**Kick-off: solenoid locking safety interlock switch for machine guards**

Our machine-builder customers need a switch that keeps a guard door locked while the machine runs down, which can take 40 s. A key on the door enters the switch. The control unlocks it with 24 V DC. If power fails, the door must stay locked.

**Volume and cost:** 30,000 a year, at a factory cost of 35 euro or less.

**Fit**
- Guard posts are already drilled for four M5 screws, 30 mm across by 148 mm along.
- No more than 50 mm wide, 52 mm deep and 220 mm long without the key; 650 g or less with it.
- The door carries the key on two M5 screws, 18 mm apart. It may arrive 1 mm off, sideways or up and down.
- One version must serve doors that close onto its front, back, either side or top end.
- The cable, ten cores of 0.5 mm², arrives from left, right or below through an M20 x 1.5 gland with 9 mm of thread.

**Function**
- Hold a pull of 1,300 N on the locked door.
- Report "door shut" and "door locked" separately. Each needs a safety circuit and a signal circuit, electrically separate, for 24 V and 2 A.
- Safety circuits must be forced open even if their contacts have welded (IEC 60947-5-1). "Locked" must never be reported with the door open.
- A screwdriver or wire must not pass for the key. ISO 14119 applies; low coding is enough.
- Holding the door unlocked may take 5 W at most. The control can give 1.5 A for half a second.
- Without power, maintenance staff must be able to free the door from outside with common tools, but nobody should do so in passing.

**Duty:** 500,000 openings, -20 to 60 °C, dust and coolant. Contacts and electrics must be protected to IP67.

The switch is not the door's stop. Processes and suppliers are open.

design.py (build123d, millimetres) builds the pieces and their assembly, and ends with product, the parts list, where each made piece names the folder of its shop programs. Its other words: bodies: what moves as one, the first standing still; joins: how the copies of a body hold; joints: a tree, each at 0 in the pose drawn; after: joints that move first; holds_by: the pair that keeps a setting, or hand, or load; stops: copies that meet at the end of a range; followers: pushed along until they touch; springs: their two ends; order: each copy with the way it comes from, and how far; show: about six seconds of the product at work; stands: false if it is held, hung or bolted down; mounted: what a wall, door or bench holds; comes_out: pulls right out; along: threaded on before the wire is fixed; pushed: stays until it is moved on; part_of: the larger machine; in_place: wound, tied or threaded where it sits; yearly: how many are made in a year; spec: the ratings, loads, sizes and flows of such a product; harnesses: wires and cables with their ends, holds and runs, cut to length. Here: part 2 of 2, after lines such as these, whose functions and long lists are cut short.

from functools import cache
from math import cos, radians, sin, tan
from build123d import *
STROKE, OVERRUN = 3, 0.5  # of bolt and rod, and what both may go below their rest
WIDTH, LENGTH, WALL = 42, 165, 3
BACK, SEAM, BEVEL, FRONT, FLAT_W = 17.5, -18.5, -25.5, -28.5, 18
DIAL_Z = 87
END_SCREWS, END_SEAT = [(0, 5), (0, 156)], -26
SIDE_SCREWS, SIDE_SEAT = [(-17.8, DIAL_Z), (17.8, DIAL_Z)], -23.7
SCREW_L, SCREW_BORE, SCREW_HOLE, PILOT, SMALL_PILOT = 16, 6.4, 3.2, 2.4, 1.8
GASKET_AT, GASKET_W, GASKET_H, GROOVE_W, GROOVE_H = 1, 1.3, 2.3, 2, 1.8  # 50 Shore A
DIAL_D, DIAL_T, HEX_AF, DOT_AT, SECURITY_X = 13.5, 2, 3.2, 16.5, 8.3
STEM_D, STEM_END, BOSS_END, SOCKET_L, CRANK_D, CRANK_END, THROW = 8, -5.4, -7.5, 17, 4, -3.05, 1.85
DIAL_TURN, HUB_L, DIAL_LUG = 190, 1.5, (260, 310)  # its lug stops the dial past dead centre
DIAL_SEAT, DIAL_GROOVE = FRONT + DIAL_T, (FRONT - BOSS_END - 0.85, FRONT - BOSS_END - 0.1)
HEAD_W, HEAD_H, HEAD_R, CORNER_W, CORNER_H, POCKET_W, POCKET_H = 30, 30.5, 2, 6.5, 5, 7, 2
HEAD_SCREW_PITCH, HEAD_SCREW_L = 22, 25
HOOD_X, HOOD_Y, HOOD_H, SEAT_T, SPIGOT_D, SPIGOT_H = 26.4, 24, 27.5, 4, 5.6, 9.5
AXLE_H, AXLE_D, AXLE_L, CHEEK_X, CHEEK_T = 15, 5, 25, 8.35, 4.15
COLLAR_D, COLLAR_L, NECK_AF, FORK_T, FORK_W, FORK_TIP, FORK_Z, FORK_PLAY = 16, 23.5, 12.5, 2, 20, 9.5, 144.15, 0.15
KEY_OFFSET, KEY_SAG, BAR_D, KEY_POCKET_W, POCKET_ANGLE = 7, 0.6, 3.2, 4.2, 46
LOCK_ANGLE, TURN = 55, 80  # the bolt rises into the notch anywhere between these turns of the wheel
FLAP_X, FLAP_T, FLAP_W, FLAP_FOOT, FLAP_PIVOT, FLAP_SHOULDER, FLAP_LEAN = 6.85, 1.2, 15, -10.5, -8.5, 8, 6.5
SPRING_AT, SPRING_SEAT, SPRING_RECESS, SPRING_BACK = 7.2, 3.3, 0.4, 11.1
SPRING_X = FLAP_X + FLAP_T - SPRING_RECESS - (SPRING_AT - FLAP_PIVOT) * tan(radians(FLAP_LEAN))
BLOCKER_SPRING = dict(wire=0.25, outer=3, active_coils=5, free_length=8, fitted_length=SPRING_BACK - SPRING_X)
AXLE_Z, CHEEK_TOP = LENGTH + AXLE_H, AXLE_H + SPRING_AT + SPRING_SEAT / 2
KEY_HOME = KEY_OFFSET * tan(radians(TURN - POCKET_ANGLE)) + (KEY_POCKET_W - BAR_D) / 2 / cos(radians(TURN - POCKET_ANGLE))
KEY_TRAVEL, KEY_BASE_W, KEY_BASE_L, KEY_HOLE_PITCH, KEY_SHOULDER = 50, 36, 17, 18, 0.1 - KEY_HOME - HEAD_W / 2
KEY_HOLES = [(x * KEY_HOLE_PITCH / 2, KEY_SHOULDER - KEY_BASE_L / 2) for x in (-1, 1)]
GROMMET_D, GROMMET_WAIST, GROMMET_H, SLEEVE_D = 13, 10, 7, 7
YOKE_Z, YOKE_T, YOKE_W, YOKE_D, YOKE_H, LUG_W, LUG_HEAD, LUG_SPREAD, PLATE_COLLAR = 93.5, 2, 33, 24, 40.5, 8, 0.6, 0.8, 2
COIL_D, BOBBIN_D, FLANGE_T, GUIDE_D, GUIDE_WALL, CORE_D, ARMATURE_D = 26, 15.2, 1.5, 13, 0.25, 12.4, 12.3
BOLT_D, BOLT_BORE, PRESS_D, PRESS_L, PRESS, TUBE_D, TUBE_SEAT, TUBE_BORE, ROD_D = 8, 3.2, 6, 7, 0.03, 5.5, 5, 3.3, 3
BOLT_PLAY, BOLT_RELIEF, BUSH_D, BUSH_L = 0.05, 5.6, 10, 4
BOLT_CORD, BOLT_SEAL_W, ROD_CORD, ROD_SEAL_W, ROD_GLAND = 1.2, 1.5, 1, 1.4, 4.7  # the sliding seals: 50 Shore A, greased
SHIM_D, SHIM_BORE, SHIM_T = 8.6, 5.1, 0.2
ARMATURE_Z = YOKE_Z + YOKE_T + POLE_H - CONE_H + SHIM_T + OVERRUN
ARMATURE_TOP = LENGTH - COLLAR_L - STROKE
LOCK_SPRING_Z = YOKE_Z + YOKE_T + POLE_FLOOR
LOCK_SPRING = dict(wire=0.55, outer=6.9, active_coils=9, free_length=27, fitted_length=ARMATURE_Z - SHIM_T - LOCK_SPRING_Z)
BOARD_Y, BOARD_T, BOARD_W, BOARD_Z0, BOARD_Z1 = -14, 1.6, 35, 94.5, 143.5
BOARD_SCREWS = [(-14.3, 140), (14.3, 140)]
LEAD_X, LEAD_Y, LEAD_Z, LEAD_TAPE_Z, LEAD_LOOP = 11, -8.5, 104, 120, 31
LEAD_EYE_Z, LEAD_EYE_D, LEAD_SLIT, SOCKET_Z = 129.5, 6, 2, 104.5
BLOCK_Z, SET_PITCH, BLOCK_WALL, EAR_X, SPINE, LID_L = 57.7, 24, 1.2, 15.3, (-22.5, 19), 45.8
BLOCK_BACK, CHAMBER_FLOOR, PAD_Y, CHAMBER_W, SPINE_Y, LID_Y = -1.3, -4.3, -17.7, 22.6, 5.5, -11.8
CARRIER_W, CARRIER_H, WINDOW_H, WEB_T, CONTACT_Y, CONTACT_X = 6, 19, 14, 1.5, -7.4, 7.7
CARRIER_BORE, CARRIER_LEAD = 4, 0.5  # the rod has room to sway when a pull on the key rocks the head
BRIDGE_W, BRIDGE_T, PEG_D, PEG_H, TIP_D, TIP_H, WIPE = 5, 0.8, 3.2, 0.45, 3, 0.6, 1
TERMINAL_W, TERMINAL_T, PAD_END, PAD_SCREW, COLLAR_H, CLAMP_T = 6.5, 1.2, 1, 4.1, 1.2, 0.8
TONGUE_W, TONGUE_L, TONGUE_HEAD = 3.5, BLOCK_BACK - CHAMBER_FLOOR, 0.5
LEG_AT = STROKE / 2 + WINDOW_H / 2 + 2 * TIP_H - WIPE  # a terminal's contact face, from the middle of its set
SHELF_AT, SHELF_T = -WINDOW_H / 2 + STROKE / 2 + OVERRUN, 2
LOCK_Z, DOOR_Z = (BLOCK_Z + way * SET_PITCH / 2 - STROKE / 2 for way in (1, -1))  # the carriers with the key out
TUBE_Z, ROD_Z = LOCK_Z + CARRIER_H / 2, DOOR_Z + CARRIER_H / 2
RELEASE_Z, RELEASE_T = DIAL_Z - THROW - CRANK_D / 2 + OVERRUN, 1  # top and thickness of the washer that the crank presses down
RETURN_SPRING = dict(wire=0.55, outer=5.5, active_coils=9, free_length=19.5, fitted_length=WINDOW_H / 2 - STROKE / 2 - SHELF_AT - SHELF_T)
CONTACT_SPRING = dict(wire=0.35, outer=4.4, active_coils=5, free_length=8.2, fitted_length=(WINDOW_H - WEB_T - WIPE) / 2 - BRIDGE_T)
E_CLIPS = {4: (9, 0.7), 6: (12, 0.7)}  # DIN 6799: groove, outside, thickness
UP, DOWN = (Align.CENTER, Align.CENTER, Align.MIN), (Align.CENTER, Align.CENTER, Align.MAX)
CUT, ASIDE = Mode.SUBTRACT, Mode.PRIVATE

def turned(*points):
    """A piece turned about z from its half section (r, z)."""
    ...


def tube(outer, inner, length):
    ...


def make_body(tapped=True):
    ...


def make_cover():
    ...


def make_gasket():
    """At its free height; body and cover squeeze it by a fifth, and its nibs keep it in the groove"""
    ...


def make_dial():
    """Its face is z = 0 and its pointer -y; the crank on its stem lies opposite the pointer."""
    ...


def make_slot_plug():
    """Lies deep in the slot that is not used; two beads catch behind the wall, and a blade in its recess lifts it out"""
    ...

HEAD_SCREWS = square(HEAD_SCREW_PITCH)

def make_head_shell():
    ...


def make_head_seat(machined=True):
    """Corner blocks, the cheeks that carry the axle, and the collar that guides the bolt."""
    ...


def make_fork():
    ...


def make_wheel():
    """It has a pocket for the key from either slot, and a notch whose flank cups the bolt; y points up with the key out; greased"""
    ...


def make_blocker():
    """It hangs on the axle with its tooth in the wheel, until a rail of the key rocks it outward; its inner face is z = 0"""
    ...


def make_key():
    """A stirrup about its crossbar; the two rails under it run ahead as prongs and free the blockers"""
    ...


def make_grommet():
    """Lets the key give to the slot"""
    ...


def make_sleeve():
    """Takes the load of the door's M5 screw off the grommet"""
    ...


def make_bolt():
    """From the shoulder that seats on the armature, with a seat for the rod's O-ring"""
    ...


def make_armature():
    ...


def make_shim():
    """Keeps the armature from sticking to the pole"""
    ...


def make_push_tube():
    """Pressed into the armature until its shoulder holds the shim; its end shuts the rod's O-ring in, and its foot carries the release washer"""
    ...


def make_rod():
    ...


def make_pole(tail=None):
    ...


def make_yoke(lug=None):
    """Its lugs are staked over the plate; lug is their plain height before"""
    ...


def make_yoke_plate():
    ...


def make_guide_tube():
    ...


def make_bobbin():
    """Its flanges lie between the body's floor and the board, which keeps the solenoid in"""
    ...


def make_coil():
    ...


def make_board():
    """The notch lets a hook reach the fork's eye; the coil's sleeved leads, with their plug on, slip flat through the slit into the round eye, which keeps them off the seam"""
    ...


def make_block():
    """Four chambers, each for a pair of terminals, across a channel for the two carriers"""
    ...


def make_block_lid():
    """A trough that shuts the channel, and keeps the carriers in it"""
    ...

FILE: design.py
def make_carrier(bored):
    """A web parts its window, so that each bridge has its own spring and circuit; the rod runs through the lock carrier and stands on the door carrier"""
    window = BRIDGE_W + 0.2
    with BuildPart() as carrier:
        with BuildSketch(Plane.YZ):
            front, back = CONTACT_Y - window / 2 - 1.5, 3.2
            with Locations(((front + back) / 2, 0)):
                RectangleRounded(back - front, CARRIER_H, 0.8)
            with Locations((CONTACT_Y, 0)):
                Rectangle(window, WINDOW_H, mode=CUT)
            with Locations((CONTACT_Y, WIPE / 2)):
                Rectangle(window, WEB_T)
            with Locations((CONTACT_Y + window / 2 + 1.5, 0)):
                RectangleRounded(2 * back + 2, WINDOW_H, 0.5, align=(Align.MIN, Align.CENTER), mode=CUT)
        extrude(amount=CARRIER_W / 2, both=True)
        with Locations((0, CONTACT_Y, WIPE / 2)):
            Cylinder(PEG_D / 2, WEB_T + 2 * PEG_H)
        if bored:
            Cylinder(CARRIER_BORE / 2, CARRIER_H, mode=CUT)
            chamfer(carrier.edges().sort_by_distance((0, back, WINDOW_H / 2))[0], CARRIER_LEAD)  # leads the upper lug back into the block's spine
    return carrier.part


BRIDGE_L = CHAMBER_W - 0.6


def make_bridge():
    """Its contact face is z = 0; the peg centres the spring"""
    with BuildPart() as bridge:
        with BuildSketch():
            RectangleRounded(BRIDGE_L, BRIDGE_W, 1)
        extrude(amount=BRIDGE_T)
        Cylinder(PEG_D / 2, BRIDGE_T + PEG_H, align=UP)
        Cylinder(PEG_D / 2, PEG_H, align=UP, mode=CUT)
    return bridge.part


LEG_L, PAD_BELOW, PAD_ABOVE = CHAMBER_FLOOR - PAD_Y, PAD_SCREW - PAD_END, LEG_AT + TERMINAL_T - PAD_SCREW


def make_terminal(tongue=None):
    """The pad's face is z = 0, about its tapped collar; the leg's tongue is staked behind the block, and has this plain length before"""
    with BuildPart() as terminal:
        with BuildSketch(Plane.YZ):
            for inset, mode in ((0, Mode.ADD), (TERMINAL_T, CUT)):
                with Locations((PAD_ABOVE - inset, inset)):
                    RectangleRounded(2 * LEG_L, 2 * LEG_L, 2 * TERMINAL_T - inset, align=(Align.MAX, Align.MIN), mode=mode)
            with Locations((-PAD_BELOW, 0)):
                Rectangle(PAD_BELOW + PAD_ABOVE, LEG_L, align=Align.MIN, mode=Mode.INTERSECT)
        extrude(amount=TERMINAL_W / 2, both=True)
        with Locations((0, PAD_ABOVE - TERMINAL_T / 2, LEG_L)):
            Box(TONGUE_W, TERMINAL_T, tongue or TONGUE_L, align=UP)
            if not tongue:
                with Locations((0, 0, TONGUE_L)):
                    Box(TONGUE_W + 2 * TONGUE_HEAD, TERMINAL_T, TONGUE_HEAD, align=UP)
        Cylinder(1.5 + TERMINAL_T / 2, TERMINAL_T + COLLAR_H, align=UP)
        Cylinder(1.5, TERMINAL_T + COLLAR_H, align=UP, mode=CUT)
    return terminal.part


def make_tip():
    return turned((0, 0), (TIP_D / 2, 0), (TIP_D / 2, TIP_H - 0.2), (TIP_D / 2 - 0.4, TIP_H), (0, TIP_H))


def make_spring(wire, outer, fitted_length, **_):
    return tube(outer, outer - 2 * wire, fitted_length)


def make_screw(d, length, head_d, head_h, point):
    """A pan head with a cross recess."""
    with BuildPart() as screw:
        add(turned((0, -length), (d / 2 - min(point, 0.4 * d), -length), (d / 2, point - length), (d / 2, 0), (head_d / 2, 0), (head_d / 2, head_h), (0, head_h)))
        fillet(screw.edges().filter_by(GeomType.CIRCLE).sort_by(Axis.Z)[-1], 0.5 * head_h)
        with BuildSketch(Plane.XY.offset(head_h)):
            Rectangle(d, d / 4)
            Rectangle(d / 4, d)
        extrude(amount=-0.55 * head_h, mode=CUT)
    return screw.part


def make_terminal_screw():  # its clamp turns freely on it, and is drawn as one with it
    with BuildPart() as screw:
        add(make_screw(3, 6, 5.6, 2.4, 0.35).moved(Pos(0, 0, CLAMP_T)))
        Box(TERMINAL_W - 0.5, TERMINAL_W - 0.5, CLAMP_T, align=UP)
    return screw.part


def make_e_clip(groove):
    """It opens towards +y"""
    outside, thickness = E_CLIPS[groove]
    with BuildPart() as clip:
        add(tube(outside, groove, thickness))
        Box(0.82 * groove, outside, thickness, align=(Align.CENTER, Align.MIN, Align.MIN), mode=CUT)
    return clip.part


def make_o_ring(bore, cord):
    return Torus((bore + cord) / 2, cord / 2)


def facing(x, y, z):
    """A place whose z points out of the front."""
    return Location((x, y, z), (90, 0, 0))


# Each contact: the middle of its set, and 1 for the break (NC) contact above or -1 for the make (NO) contact below
CONTACTS = [(z + STROKE / 2, way) for z in (LOCK_Z, DOOR_Z) for way in (1, -1)]
BRIDGE_Z = [z - STROKE / 2 + way * WINDOW_H / 2 + WIPE * (way < 0) for z, way in CONTACTS]
CONTACT_SPRING_Z = [z + BRIDGE_T if way < 0 else z - BRIDGE_T - CONTACT_SPRING["fitted_length"] for z, (_, way) in zip(BRIDGE_Z, CONTACTS)]
SIDES = (-CONTACT_X, CONTACT_X)
KEY_Y, KEY_Z = KEY_HOME - KEY_TRAVEL, AXLE_Z + KEY_OFFSET

if __name__ == "__main__":
    blocker, bridge, terminal, tip = make_blocker(), make_bridge(), make_terminal(), make_tip()
    cover_screw, small_screw = make_screw(2.9, SCREW_L, 5.5, 2.4, 2.3), make_screw(2.2, 9.5, 4.2, 1.8, 1.75)
    head_screw, terminal_screw = make_screw(3, HEAD_SCREW_L, 5.6, 2.4, 0.35), make_terminal_screw()
    on_axle = lambda x, turn=0: Rot(Z=turn) * Plane.YZ.offset(x).location * Pos(0, AXLE_Z)
    leaning = Pos(0, FLAP_PIVOT) * Rot(X=-FLAP_LEAN) * Pos(0, -FLAP_PIVOT)
    assembly = Compound(children=[
        Location() * make_body(),  # Body-1
        Location() * make_cover(),  # Cover-1
        facing(0, SEAM + (GASKET_H - GROOVE_H) / 2, 0) * make_gasket(),  # Gasket-1
        *[facing(x, y, z) * cover_screw for places, y in ((END_SCREWS, END_SEAT), (SIDE_SCREWS, SIDE_SEAT)) for x, z in places],  # Cover screw
        facing(0, FRONT, DIAL_Z) * make_dial(),  # Dial-1
        facing(0, DIAL_SEAT + HUB_L + 1, DIAL_Z) * make_o_ring(STEM_D, 1.5),  # Dial O-ring-1
        facing(0, BOSS_END + 0.8, DIAL_Z) * make_e_clip(6),  # Dial clip-1
        facing(SECURITY_X, DIAL_SEAT, DIAL_Z) * make_screw(2.9, 6.5, 5.5, 2.4, 2.3),  # Security screw-1
        Pos(0, 0, LENGTH) * make_head_shell(),  # Head shell-1
        Pos(0, 0, LENGTH + HEAD_H) * make_slot_plug(),  # Slot plug-1
        Pos(0, 0, LENGTH) * make_head_seat(),  # Head seat-1
        Pos(0, 0, LENGTH + SEAT_T - BUSH_L) * tube(BUSH_D, BOLT_D, BUSH_L),  # Bolt bush-1
        *[Pos(x, y, LENGTH + HEAD_H - POCKET_H) * head_screw for x, y in HEAD_SCREWS],  # Head screw
        Pos(0, 0, LENGTH - 1) * make_o_ring(COLLAR_D, 1.5),  # Collar O-ring-1
        Pos(0, 0, FORK_Z) * make_fork(),  # Fork-1
        on_axle(-AXLE_L / 2) * turned((0, 0), (2, 0), (AXLE_D / 2, 0.5), (AXLE_D / 2, AXLE_L - 0.5), (2, AXLE_L), (0, AXLE_L)),  # Axle-1
        on_axle(0) * make_wheel(),  # Wheel-1
        *[on_axle(FLAP_X, turn) * leaning * blocker for turn in (180, 0)],  # Blocker
        *[on_axle(SPRING_X, turn) * Pos(0, SPRING_AT) * make_spring(**BLOCKER_SPRING) for turn in (180, 0)],  # Blocker spring
        Pos(0, KEY_Y, KEY_Z) * make_key(),  # Key-1
        *[Pos(x, KEY_Y + y, KEY_Z) * make_grommet() for x, y in KEY_HOLES],  # Key grommet
        *[Pos(x, KEY_Y + y, KEY_Z) * make_sleeve() for x, y in KEY_HOLES],  # Key sleeve
        Pos(0, 0, ARMATURE_TOP) * make_bolt(),  # Bolt-1
        Pos(0, 0, LENGTH + SEAT_T - BUSH_L - BOLT_SEAL_W / 2) * make_o_ring(BOLT_D, BOLT_CORD),  # Bolt O-ring-1
        Pos(0, 0, LOCK_SPRING_Z) * make_spring(**LOCK_SPRING),  # Lock spring-1
        Pos(0, 0, ARMATURE_Z) * make_armature(),  # Armature-1
        Pos(0, 0, ARMATURE_Z - SHIM_T) * make_shim(),  # Shim-1
        Pos(0, 0, TUBE_Z) * make_push_tube(),  # Push tube-1
        Pos(0, 0, RELEASE_Z - RELEASE_T) * tube(2 * TUBE_SEAT, TUBE_SEAT, RELEASE_T),  # Release washer-1
        Pos(0, 0, RELEASE_Z - RELEASE_T - 0.7) * make_e_clip(4),  # Release clip-1
        Pos(0, 0, ROD_Z) * make_rod(),  # Door rod-1
        Pos(0, 0, ARMATURE_TOP - PRESS_L + ROD_SEAL_W / 2) * make_o_ring(ROD_D, ROD_CORD),  # Rod O-ring-1
        Pos(0, 0, YOKE_Z) * make_yoke(),  # Yoke-1
        Pos(0, 0, YOKE_Z + YOKE_H) * make_yoke_plate(),  # Yoke plate-1
        Pos(0, 0, YOKE_Z + YOKE_T) * make_pole(),  # Pole-1
        Pos(0, 0, YOKE_Z + YOKE_T) * make_guide_tube(),  # Guide tube-1
        Pos(0, 0, YOKE_Z + YOKE_T) * make_bobbin(),  # Bobbin-1
        Pos(0, 0, YOKE_Z + YOKE_T + FLANGE_T) * make_coil(),  # Coil-1
        facing(0, BOARD_Y, BOARD_Z0) * make_board(),  # Board-1
        *[facing(x, BOARD_Y - BOARD_T, z) * small_screw for x, z in BOARD_SCREWS],  # Board screw
        Pos(0, 0, BLOCK_Z) * make_block(),  # Contact block-1
        *[facing(x, CHAMBER_FLOOR, BLOCK_Z) * small_screw for x in (-EAR_X, EAR_X)],  # Block screw
        Pos(0, 0, BLOCK_Z) * make_block_lid(),  # Block lid-1
        Pos(0, 0, LOCK_Z) * make_carrier(bored=True),  # Carrier-1
        Pos(0, 0, DOOR_Z) * make_carrier(bored=False),  # Door carrier-1
        *[Pos(0, 0, z + STROKE / 2 + SHELF_AT + SHELF_T) * make_spring(**RETURN_SPRING) for z in (LOCK_Z, DOOR_Z)],  # Return spring
        *[Pos(0, CONTACT_Y, z) * make_spring(**CONTACT_SPRING) for z in CONTACT_SPRING_Z],  # Contact spring
        *[Location((0, CONTACT_Y, z), (90 + 90 * way, 0, 0)) * bridge for z, (_, way) in zip(BRIDGE_Z, CONTACTS)],  # Bridge
        *[Location((x, CONTACT_Y, z), (90 - 90 * way, 0, 0)) * tip for z, (_, way) in zip(BRIDGE_Z, CONTACTS) for x in SIDES],  # Moving tip
        *[Location((x, PAD_Y, z + way * PAD_SCREW), (-90, 0, 90 + 90 * way)) * terminal for z, way in CONTACTS for x in SIDES],  # Terminal
        *[Location((x, CONTACT_Y, z + way * LEG_AT), (90 + 90 * way, 0, 0)) * tip for z, way in CONTACTS for x in SIDES],  # Fixed tip
        *[facing(x, PAD_Y, z + way * PAD_SCREW) * terminal_screw for z, way in CONTACTS for x in SIDES],  # Terminal screw
    ])


def made(folder, material, finish, **more):
    return dict(folder=folder, material=material, finish=finish, **more)


def copies(name, *numbers):
    return [f"{name}-{n}" for n in numbers]


def put(names, way, travel):
    return {"put": names if isinstance(names, list) else [names], "from": way, "travel": travel}


X, Y, Z, LEFT, AHEAD, BELOW = [1, 0, 0], [0, 1, 0], [0, 0, 1], [-1, 0, 0], [0, -1, 0], [0, 0, -1]
EIGHT, BRIDGES = range(1, 9), ["lock NC", "lock NO", "door NC", "door NO"]
BLOCKERS = [(1, "left blocker", -1), (2, "right blocker", 1)]

product = {
    "name": "Solenoid guard-locking safety switch",
    "yearly": 30000,
    "pieces": {
        "Body": made("body", "PA6-GF30 V0", "black plastic"),
        "Cover": made("cover", "PA6-GF30 V0", "black plastic"),
        "Gasket": made("gasket", "rubber NBR", "black rubber"),
        "Dial": made("dial", "PA6-GF30", "black plastic"),
        "Head shell": made("head_shell", "zinc", "#9b9b9b paint"),
        "Head seat": made("head_seat", "zinc", "black paint"),
        "Fork": made("fork", "stainless steel 420", "stainless steel"),
        "Slot plug": made("slot_plug", "TPE", "#9b9b9b plastic"),
        "Wheel": made("wheel", "stainless steel 420", "stainless steel"),
        "Blocker": made("blocker", "stainless steel 420", "stainless steel"),
        "Key": made("key", "stainless steel 420", "stainless steel"),
        "Bolt": made("bolt", "stainless steel 420", "stainless steel"),
        "Armature": made("armature", "free-cutting steel 11SMnPb30", "nickel"),
        "Shim": made("shim", "brass C260", "brass"),
        "Push tube": made("push_tube", "brass C360", "brass"),
        "Door rod": made("door_rod", "stainless steel 420", "stainless steel"),
        "Yoke": made("yoke", "steel DC01", "zinc steel", set=True),
        "Yoke plate": made("yoke_plate", "steel DC01", "zinc steel"),
        "Pole": made("pole", "cold-heading steel C10C", "zinc steel", set=True),
        "Guide tube": made("guide_tube", "brass C260", "brass"),
        "Bobbin": made("bobbin", "PBT-GF30 V0", "white plastic"),
        "Coil": made("coil", "copper winding", "copper"),
        "Board": made("board", "FR4", "green"),
        "Contact block": made("contact_block", "PBT-GF30 V0", "grey plastic"),
        "Block lid": made("block_lid", "PBT-GF30 V0", "grey plastic"),
        "Carrier": made("carrier", "PBT-GF30 V0", "red plastic"),
        "Door carrier": made("door_carrier", "PBT-GF30 V0", "red plastic"),
        "Bridge": made("bridge", "brass C260", "brass"),
        "Terminal": made("terminal", "brass C260", "brass", set=True),
        **{name: {"bought": f"weld-back contact button AgNi {TIP_D} x {TIP_H}", "finish": "silver", "material": "silver contact AgNi", "grams": 0.04} for name in ("Moving tip", "Fixed tip")},
        "Lock spring": made("lock_spring", "spring steel", "steel"),
        "Blocker spring": made("blocker_spring", "stainless steel 304", "stainless steel"),
        "Return spring": made("return_spring", "spring steel", "steel"),
        "Contact spring": made("contact_spring", "spring steel", "steel"),
        "Cover screw": {"bought": f"TAPPING 2.9x{SCREW_L}", "finish": "stainless steel"},
        "Security screw": {"bought": "TAPPING 2.9x6.5", "finish": "stainless steel"},
        "Head screw": {"bought": f"ISO7045 M3x{HEAD_SCREW_L}", "finish": "stainless steel"},  # with a locking patch
        "Board screw": {"bought": "TAPPING 2.2x9.5"},
        "Block screw": {"bought": "TAPPING 2.2x9.5"},
        "Terminal screw": {"bought": "terminal screw M3 x 6 with captive square clamp", "finish": "zinc steel", "material": "steel", "grams": 0.9,
                           "threads": [{"male": True, "d": 3, "pitch": 0.5, "from": [0, 0, 0], "to": [0, 0, CLAMP_T - 6]}]},
        # The axle is pushed into the seat's cheeks and shut in by the shell
        "Axle": {"bought": f"hardened dowel pin ISO 8734 {AXLE_D} x {AXLE_L} C1", "finish": "stainless steel", "material": "stainless steel 420", "grams": 3.8},
        "Bolt bush": {"bought": f"polymer plain bush {BOLT_D} x {BUSH_D} x {BUSH_L}", "finish": "grey plastic", "material": "PA6-GF30", "grams": 0.2},
        "Key grommet": {"bought": f"rubber grommet {SLEEVE_D} x {GROMMET_D} x {GROMMET_H}", "finish": "black rubber", "material": "rubber NBR", "grams": 0.6},
        "Key sleeve": {"bought": f"flanged grommet sleeve for M5, {SLEEVE_D} x {GROMMET_H}", "finish": "stainless steel", "material": "stainless steel 304", "grams": 1.6},
        "Release washer": {"bought": f"shim ring DIN 988 {TUBE_SEAT} x {2 * TUBE_SEAT} x {RELEASE_T}", "finish": "steel", "material": "steel", "grams": 0.5},
        "Dial clip": {"bought": "DIN6799 6"},
        "Release clip": {"bought": "DIN6799 4"},
        "Dial O-ring": {"bought": f"ORING {STEM_D}x1.5"},
        "Collar O-ring": {"bought": f"ORING {COLLAR_D}x1.5"},
        "Bolt O-ring": {"bought": f"ORING {BOLT_D}x{BOLT_CORD}"},
        "Rod O-ring": {"bought": f"ORING {ROD_D}x{ROD_CORD}"},
    },
    "bodies": {
        "frame": ["Body-1"],
        "key": ["Key-1", *copies("Key grommet", 1, 2), *copies("Key sleeve", 1, 2)],
        "wheel": ["Wheel-1"],
        **{name: [f"Blocker-{n}"] for n, name, _ in BLOCKERS},
        "bolt": ["Bolt-1", "Armature-1", "Shim-1", "Push tube-1", "Release washer-1", "Release clip-1", "Rod O-ring-1"],
        "rod": ["Door rod-1"],
        "lock carrier": ["Carrier-1"],
        "door carrier": ["Door carrier-1"],
        **{name: [f"Bridge-{n}", *copies("Moving tip", 2 * n - 1, 2 * n)] for n, name in enumerate(BRIDGES, 1)},
        "dial": ["Dial-1", "Dial clip-1"],
        "security screw": ["Security screw-1"],
    },
    "joins": [
        ["Bolt-1", "Armature-1", "press"],
        ["Push tube-1", "Armature-1", "press"],
        ["Bolt bush-1", "Head seat-1", "press"],
        *[join for n in (1, 2) for join in ([f"Key grommet-{n}", "Key-1", "snap"], [f"Key sleeve-{n}", f"Key grommet-{n}", "press"])],
        ["Slot plug-1", "Head shell-1", "snap"],
        ["Block lid-1", "Contact block-1", "weld"],  # by ultrasound
        ["Pole-1", "Yoke-1", "stake"],
        ["Yoke-1", "Yoke plate-1", "stake"],
        ["Coil-1", "Bobbin-1", "glue"],  # wound on and varnished
        *[[f"Terminal-{n}", "Contact block-1", "stake"] for n in EIGHT],
        # The tips are resistance welded on in the stamping line, which places them
        *[[f"Fixed tip-{n}", f"Terminal-{n}", "weld"] for n in EIGHT],
        *[[f"Moving tip-{n}", f"Bridge-{(n + 1) // 2}", "weld"] for n in EIGHT],
    ],
    "joints": [
        # The key may also enter by the top slot, and with the fork drawn the head can be refitted in four positions
        {"name": "key", "type": "slide", "on": "frame", "moves": "key", "at": [0, KEY_Y, KEY_Z], "axis": Y, "range": [0, KEY_TRAVEL], "comes_out": True},
        *[{"name": name, "type": "hinge", "on": "frame", "moves": name, "at": [side * FLAP_X, 0, AXLE_Z + FLAP_PIVOT], "axis": [0, side, 0], "range": [0, FLAP_LEAN]}
          for _, name, side in BLOCKERS],
        {"name": "wheel", "type": "hinge", "on": "frame", "moves": "wheel", "at": [0, 0, AXLE_Z], "axis": LEFT, "range": [0, TURN + 2], "holds_by": ["Door rod-1", "Wheel-1"]},
        {"name": "rod", "type": "slide", "on": "frame", "moves": "rod", "at": [0, 0, DOOR_Z], "axis": Z, "range": [-OVERRUN, STROKE]},
        # No hand sets the bolt: its spring lifts it, the wheel's rim holds it down, and the solenoid or the dial's crank draws it
        {"name": "bolt", "type": "slide", "on": "frame", "moves": "bolt", "at": [0, 0, LENGTH], "axis": Z, "range": [-OVERRUN, STROKE],
         "after": {"wheel": TURN}, "holds_by": ["Carrier-1", "Push tube-1"]},
        *[{"name": name, "type": "slide", "on": "frame", "moves": name, "at": [0, 0, z], "axis": Z, "range": [-OVERRUN, STROKE]}
          for name, z in (("lock carrier", LOCK_Z), ("door carrier", DOOR_Z))],
        *[{"name": name, "type": "slide", "on": name[:4] + " carrier", "moves": name, "at": [0, CONTACT_Y, z], "axis": Z,
           "range": [-WIPE, 0] if "NC" in name else [-WIPE, OVERRUN]} for name, z in zip(BRIDGES, BRIDGE_Z)],
        {"name": "security screw", "type": "screw", "on": "frame", "moves": "security screw", "at": [SECURITY_X, DIAL_SEAT, DIAL_Z], "axis": AHEAD, "pitch": 1.305, "range": [0, 1900], "comes_out": True},
        # The bolt need not move first: the crank itself takes it down
        {"name": "dial", "type": "hinge", "on": "frame", "moves": "dial", "at": [0, FRONT, DIAL_Z], "axis": Y, "range": [0, DIAL_TURN],
         "after": {"security screw": 720, "bolt": -OVERRUN}, "holds_by": ["Dial O-ring-1", "Dial-1"]},
    ],
    "stops": [
        {"joint": "key", "at": KEY_TRAVEL, "between": ["Key-1", "Head shell-1"]},
        {"joint": "bolt", "at": -OVERRUN, "between": ["Shim-1", "Pole-1"]},
        {"joint": "bolt", "at": STROKE, "between": ["Armature-1", "Head seat-1"]},
        *[{"joint": "dial", "at": turn, "between": ["Dial-1", "Cover-1"]} for turn in (0, DIAL_TURN)],
    ],
    "followers": [
        *[{"joint": name, "between": [f"Blocker-{n}", "Key-1", "Wheel-1"], "toward": -1} for n, name, _ in BLOCKERS],
        {"joint": "wheel", "between": ["Wheel-1", "Key-1"], "pushed": True},
        {"joint": "rod", "between": ["Door rod-1", "Wheel-1"], "toward": 1},
        {"joint": "lock carrier", "between": ["Carrier-1", "Push tube-1"], "toward": 1},
        {"joint": "door carrier", "between": ["Door carrier-1", "Door rod-1"], "toward": 1},
        *[{"joint": name, "between": [f"Moving tip-{2 * n}", f"Fixed tip-{2 * n}"], "toward": 1 if "NC" in name else -1} for n, name in enumerate(BRIDGES, 1)],
    ],
    "springs": [
        *[{"copy": f"Return spring-{n}", "from": ["frame", [0, 0, z + STROKE / 2 + SHELF_AT + SHELF_T]], "to": [body, [0, 0, z + WINDOW_H / 2]]}
          for n, body, z in ((1, "lock carrier", LOCK_Z), (2, "door carrier", DOOR_Z))],
        *[{"copy": f"Contact spring-{n}", "from": [name[:4] + " carrier" if "NC" in name else name, [0, CONTACT_Y, z]],
           "to": [name if "NC" in name else name[:4] + " carrier", [0, CONTACT_Y, z + CONTACT_SPRING["fitted_length"]]]} for n, (name, z) in enumerate(zip(BRIDGES, CONTACT_SPRING_Z), 1)],
        {"copy": "Lock spring-1", "from": ["frame", [0, 0, LOCK_SPRING_Z]], "to": ["bolt", [0, 0, ARMATURE_Z - SHIM_T]]},
        *[{"copy": f"Blocker spring-{n}", "from": [name, [side * SPRING_X, 0, AXLE_Z + SPRING_AT]], "to": ["frame", [side * SPRING_BACK, 0, AXLE_Z + SPRING_AT]]} for n, name, side in BLOCKERS],
    ],
    # The switch is sold with its entries shut: gland and cable, to the board's J1 and the eight contact terminals, are the installer's
    "harnesses": [{
        # Stranded leads, soldered to the winding's ends under its wrap; they carry 1.7 A for the first 0.2 s
        "name": "Coil leads", "after": "Coil-1",
        "ends": {"coil": {"on": "Coil-1", "by": "lead", "at": [LEAD_X, LEAD_Y, LEAD_Z], "out": Z, "row": [1, 1, 0]},
                 "plug": {"board": "Board-1", "ref": "J2", "after": "Board screw-1"}},
        "holds": {"wrap": {"by": "tape", "on": "Coil-1", "at": [LEAD_X, LEAD_Y, LEAD_TAPE_Z], "along": Z}},  # glass cloth, right round the coil
        "runs": [["coil", LEAD_TAPE_Z - LEAD_Z, "wrap"],
                 {"via": ["wrap", LEAD_LOOP, [LEAD_X, BOARD_Y - BOARD_T / 2, LEAD_EYE_Z], "plug"], "cover": "sleeve"}],  # of silicone-coated glass braid
        "wires": [["COIL", "coil.1", "plug.1", "AWG24 PTFE black", 0.55], ["+24V", "coil.2", "plug.2", "AWG24 PTFE red", 0.55]],
    }],
    "order": [
        {"group": "contacts", "steps": [
            {"put": ["Contact block-1"]},
            put(copies("Return spring", 1, 2), AHEAD, 30),
            *[step for n, carrier in enumerate(("Carrier-1", "Door carrier-1"), 1) for step in (
                {"group": f"carrier {n}", "steps": [
                    {"put": [carrier]},
                    *[step for k, way in ((2 * n - 1, -1), (2 * n, 1)) for step in (
                        {"group": f"bridge {k}", "steps": [{"put": [f"Bridge-{k}"]}, put(copies("Moving tip", 2 * k - 1, 2 * k), [0, 0, -way], 5)]},
                        {"put": [f"@bridge {k}"], "path": [[0, 0, way * 1.5], [25, 0, 0]]})],
                    put(copies("Contact spring", 2 * n - 1, 2 * n), X, 20)]},
                put(f"@carrier {n}", AHEAD, 30))],
            put("Block lid-1", AHEAD, 15),
            *[step for n in EIGHT for step in (
                {"group": f"terminal {n}", "steps": [{"put": [f"Terminal-{n}"]}, put(f"Fixed tip-{n}", X, 10), put(f"Terminal screw-{n}", AHEAD, 10)]},
                put(f"@terminal {n}", AHEAD, 25))]]},
        {"group": "solenoid", "steps": [
            {"group": "coil", "steps": [{"put": ["Bobbin-1"]}, {"put": ["Coil-1"], "in_place": "wound"}]},
            {"put": ["Yoke-1"]}, put("Pole-1", Z, 50), put("Guide tube-1", Z, 50), put("@coil", Z, 50), put("Yoke plate-1", Z, 15)]},
        {"group": "core", "steps": [
            {"put": ["Push tube-1"]}, put("Shim-1", Z, 30), put("Armature-1", Z, 30),
            {"group": "sealed bolt", "steps": [{"put": ["Bolt-1"]}, put("Rod O-ring-1", BELOW, 10)]}, put("@sealed bolt", Z, 15)]},
        {"group": "head", "steps": [
            {"put": ["Head seat-1"]}, put("Bolt O-ring-1", Z, 25), put("Bolt bush-1", Z, 25), put("Wheel-1", Z, 25), put(copies("Blocker", 1, 2), Z, 25),
            put("Axle-1", X, 30), put(copies("Blocker spring", 1, 2), Z, 15), put("Head shell-1", Z, 35), put("Slot plug-1", Z, 10),
            put(copies("Head screw", 1, 2, 3, 4), Z, 30), put("Collar O-ring-1", BELOW, 30)]},
        {"group": "key", "steps": [{"put": ["Key-1"]}, put(copies("Key grommet", 1, 2), Z, 10), put(copies("Key sleeve", 1, 2), Z, 10)]},
        {"group": "cover", "steps": [
            {"put": ["Cover-1"]}, put("Dial O-ring-1", AHEAD, 10), put("Dial-1", AHEAD, 30), put("Dial clip-1", BELOW, 12),
            put("Security screw-1", AHEAD, 10), put("Gasket-1", Y, 25)]},
        {"put": ["Body-1"]},
        put("@solenoid", AHEAD, 40), put("Board-1", AHEAD, 15), put(copies("Board screw", 1, 2), AHEAD, 15),
        put("Lock spring-1", Z, 75), put("@core", Z, 95), {"put": ["Release washer-1"], "path": [[0, 0, -7], [0, -30, 0]]}, put("Release clip-1", AHEAD, 30),
        put("@contacts", AHEAD, 40), put(copies("Block screw", 1, 2), AHEAD, 30),
        put("Door rod-1", Z, 125),
        put("@head", Z, 35), put("Fork-1", AHEAD, 40),
        put("@cover", AHEAD, 25), put(copies("Cover screw", 1, 2, 3, 4), AHEAD, 20),
        put("@key", AHEAD, 10),
    ],
    "show": [
        {"move": {"key": KEY_TRAVEL - 13}, "seconds": 0.5, "steady": True},
        {"move": {"key": KEY_TRAVEL}, "seconds": 1.8, "steady": True},
        *[{"move": {"bolt": lift}, "seconds": 0.25} for lift in (STROKE, -OVERRUN, STROKE)],  # locked, drawn by the solenoid, locked again
        {"move": {"security screw": 720}, "seconds": 0.3},
        *[{"move": {"dial": turn, "bolt": min(STROKE, THROW * (1 + cos(radians(turn))) - OVERRUN)}, "seconds": 0.1, "steady": True}
          for turn in (25, 45, 70, 90, 110, 135, 160, 180, DIAL_TURN)],
        {"move": {"key": KEY_TRAVEL - 14}, "seconds": 2, "steady": True},
        {"move": {"key": 0, "dial": 0, "bolt": 0}, "seconds": 0.5, "steady": True},
        {"move": {"security screw": 0}, "seconds": 0.2},
    ],
    "stands": False,
    "mounted": ["Body-1", "Key-1"],
    "part_of": "machine guard with a sliding door",
    "spec": {
        # The watts are the rating while it holds; pulling in takes 26 W for 0.2 s
        "volts": 24, "watts": 4, "ip": 67, "size": [WIDTH, None, LENGTH + HEAD_H], "grams": 550,
        # The locked key's pull; with the bolt's reaction on the wheel, the axle itself carries 2700 N
        "loads": [{"on": "Axle-1", "newtons": 1500, "way": AHEAD, "at": [0, 0, KEY_Z]}],
        "work": [{"drive": "key", "by": "hand", "out": "rod", "travel": STROKE}],
        "mates": [["Body-1", "M20x1.5"], ["Body-1", "holes 30"], ["Key-1", f"holes {KEY_HOLE_PITCH}"]],
    },
}
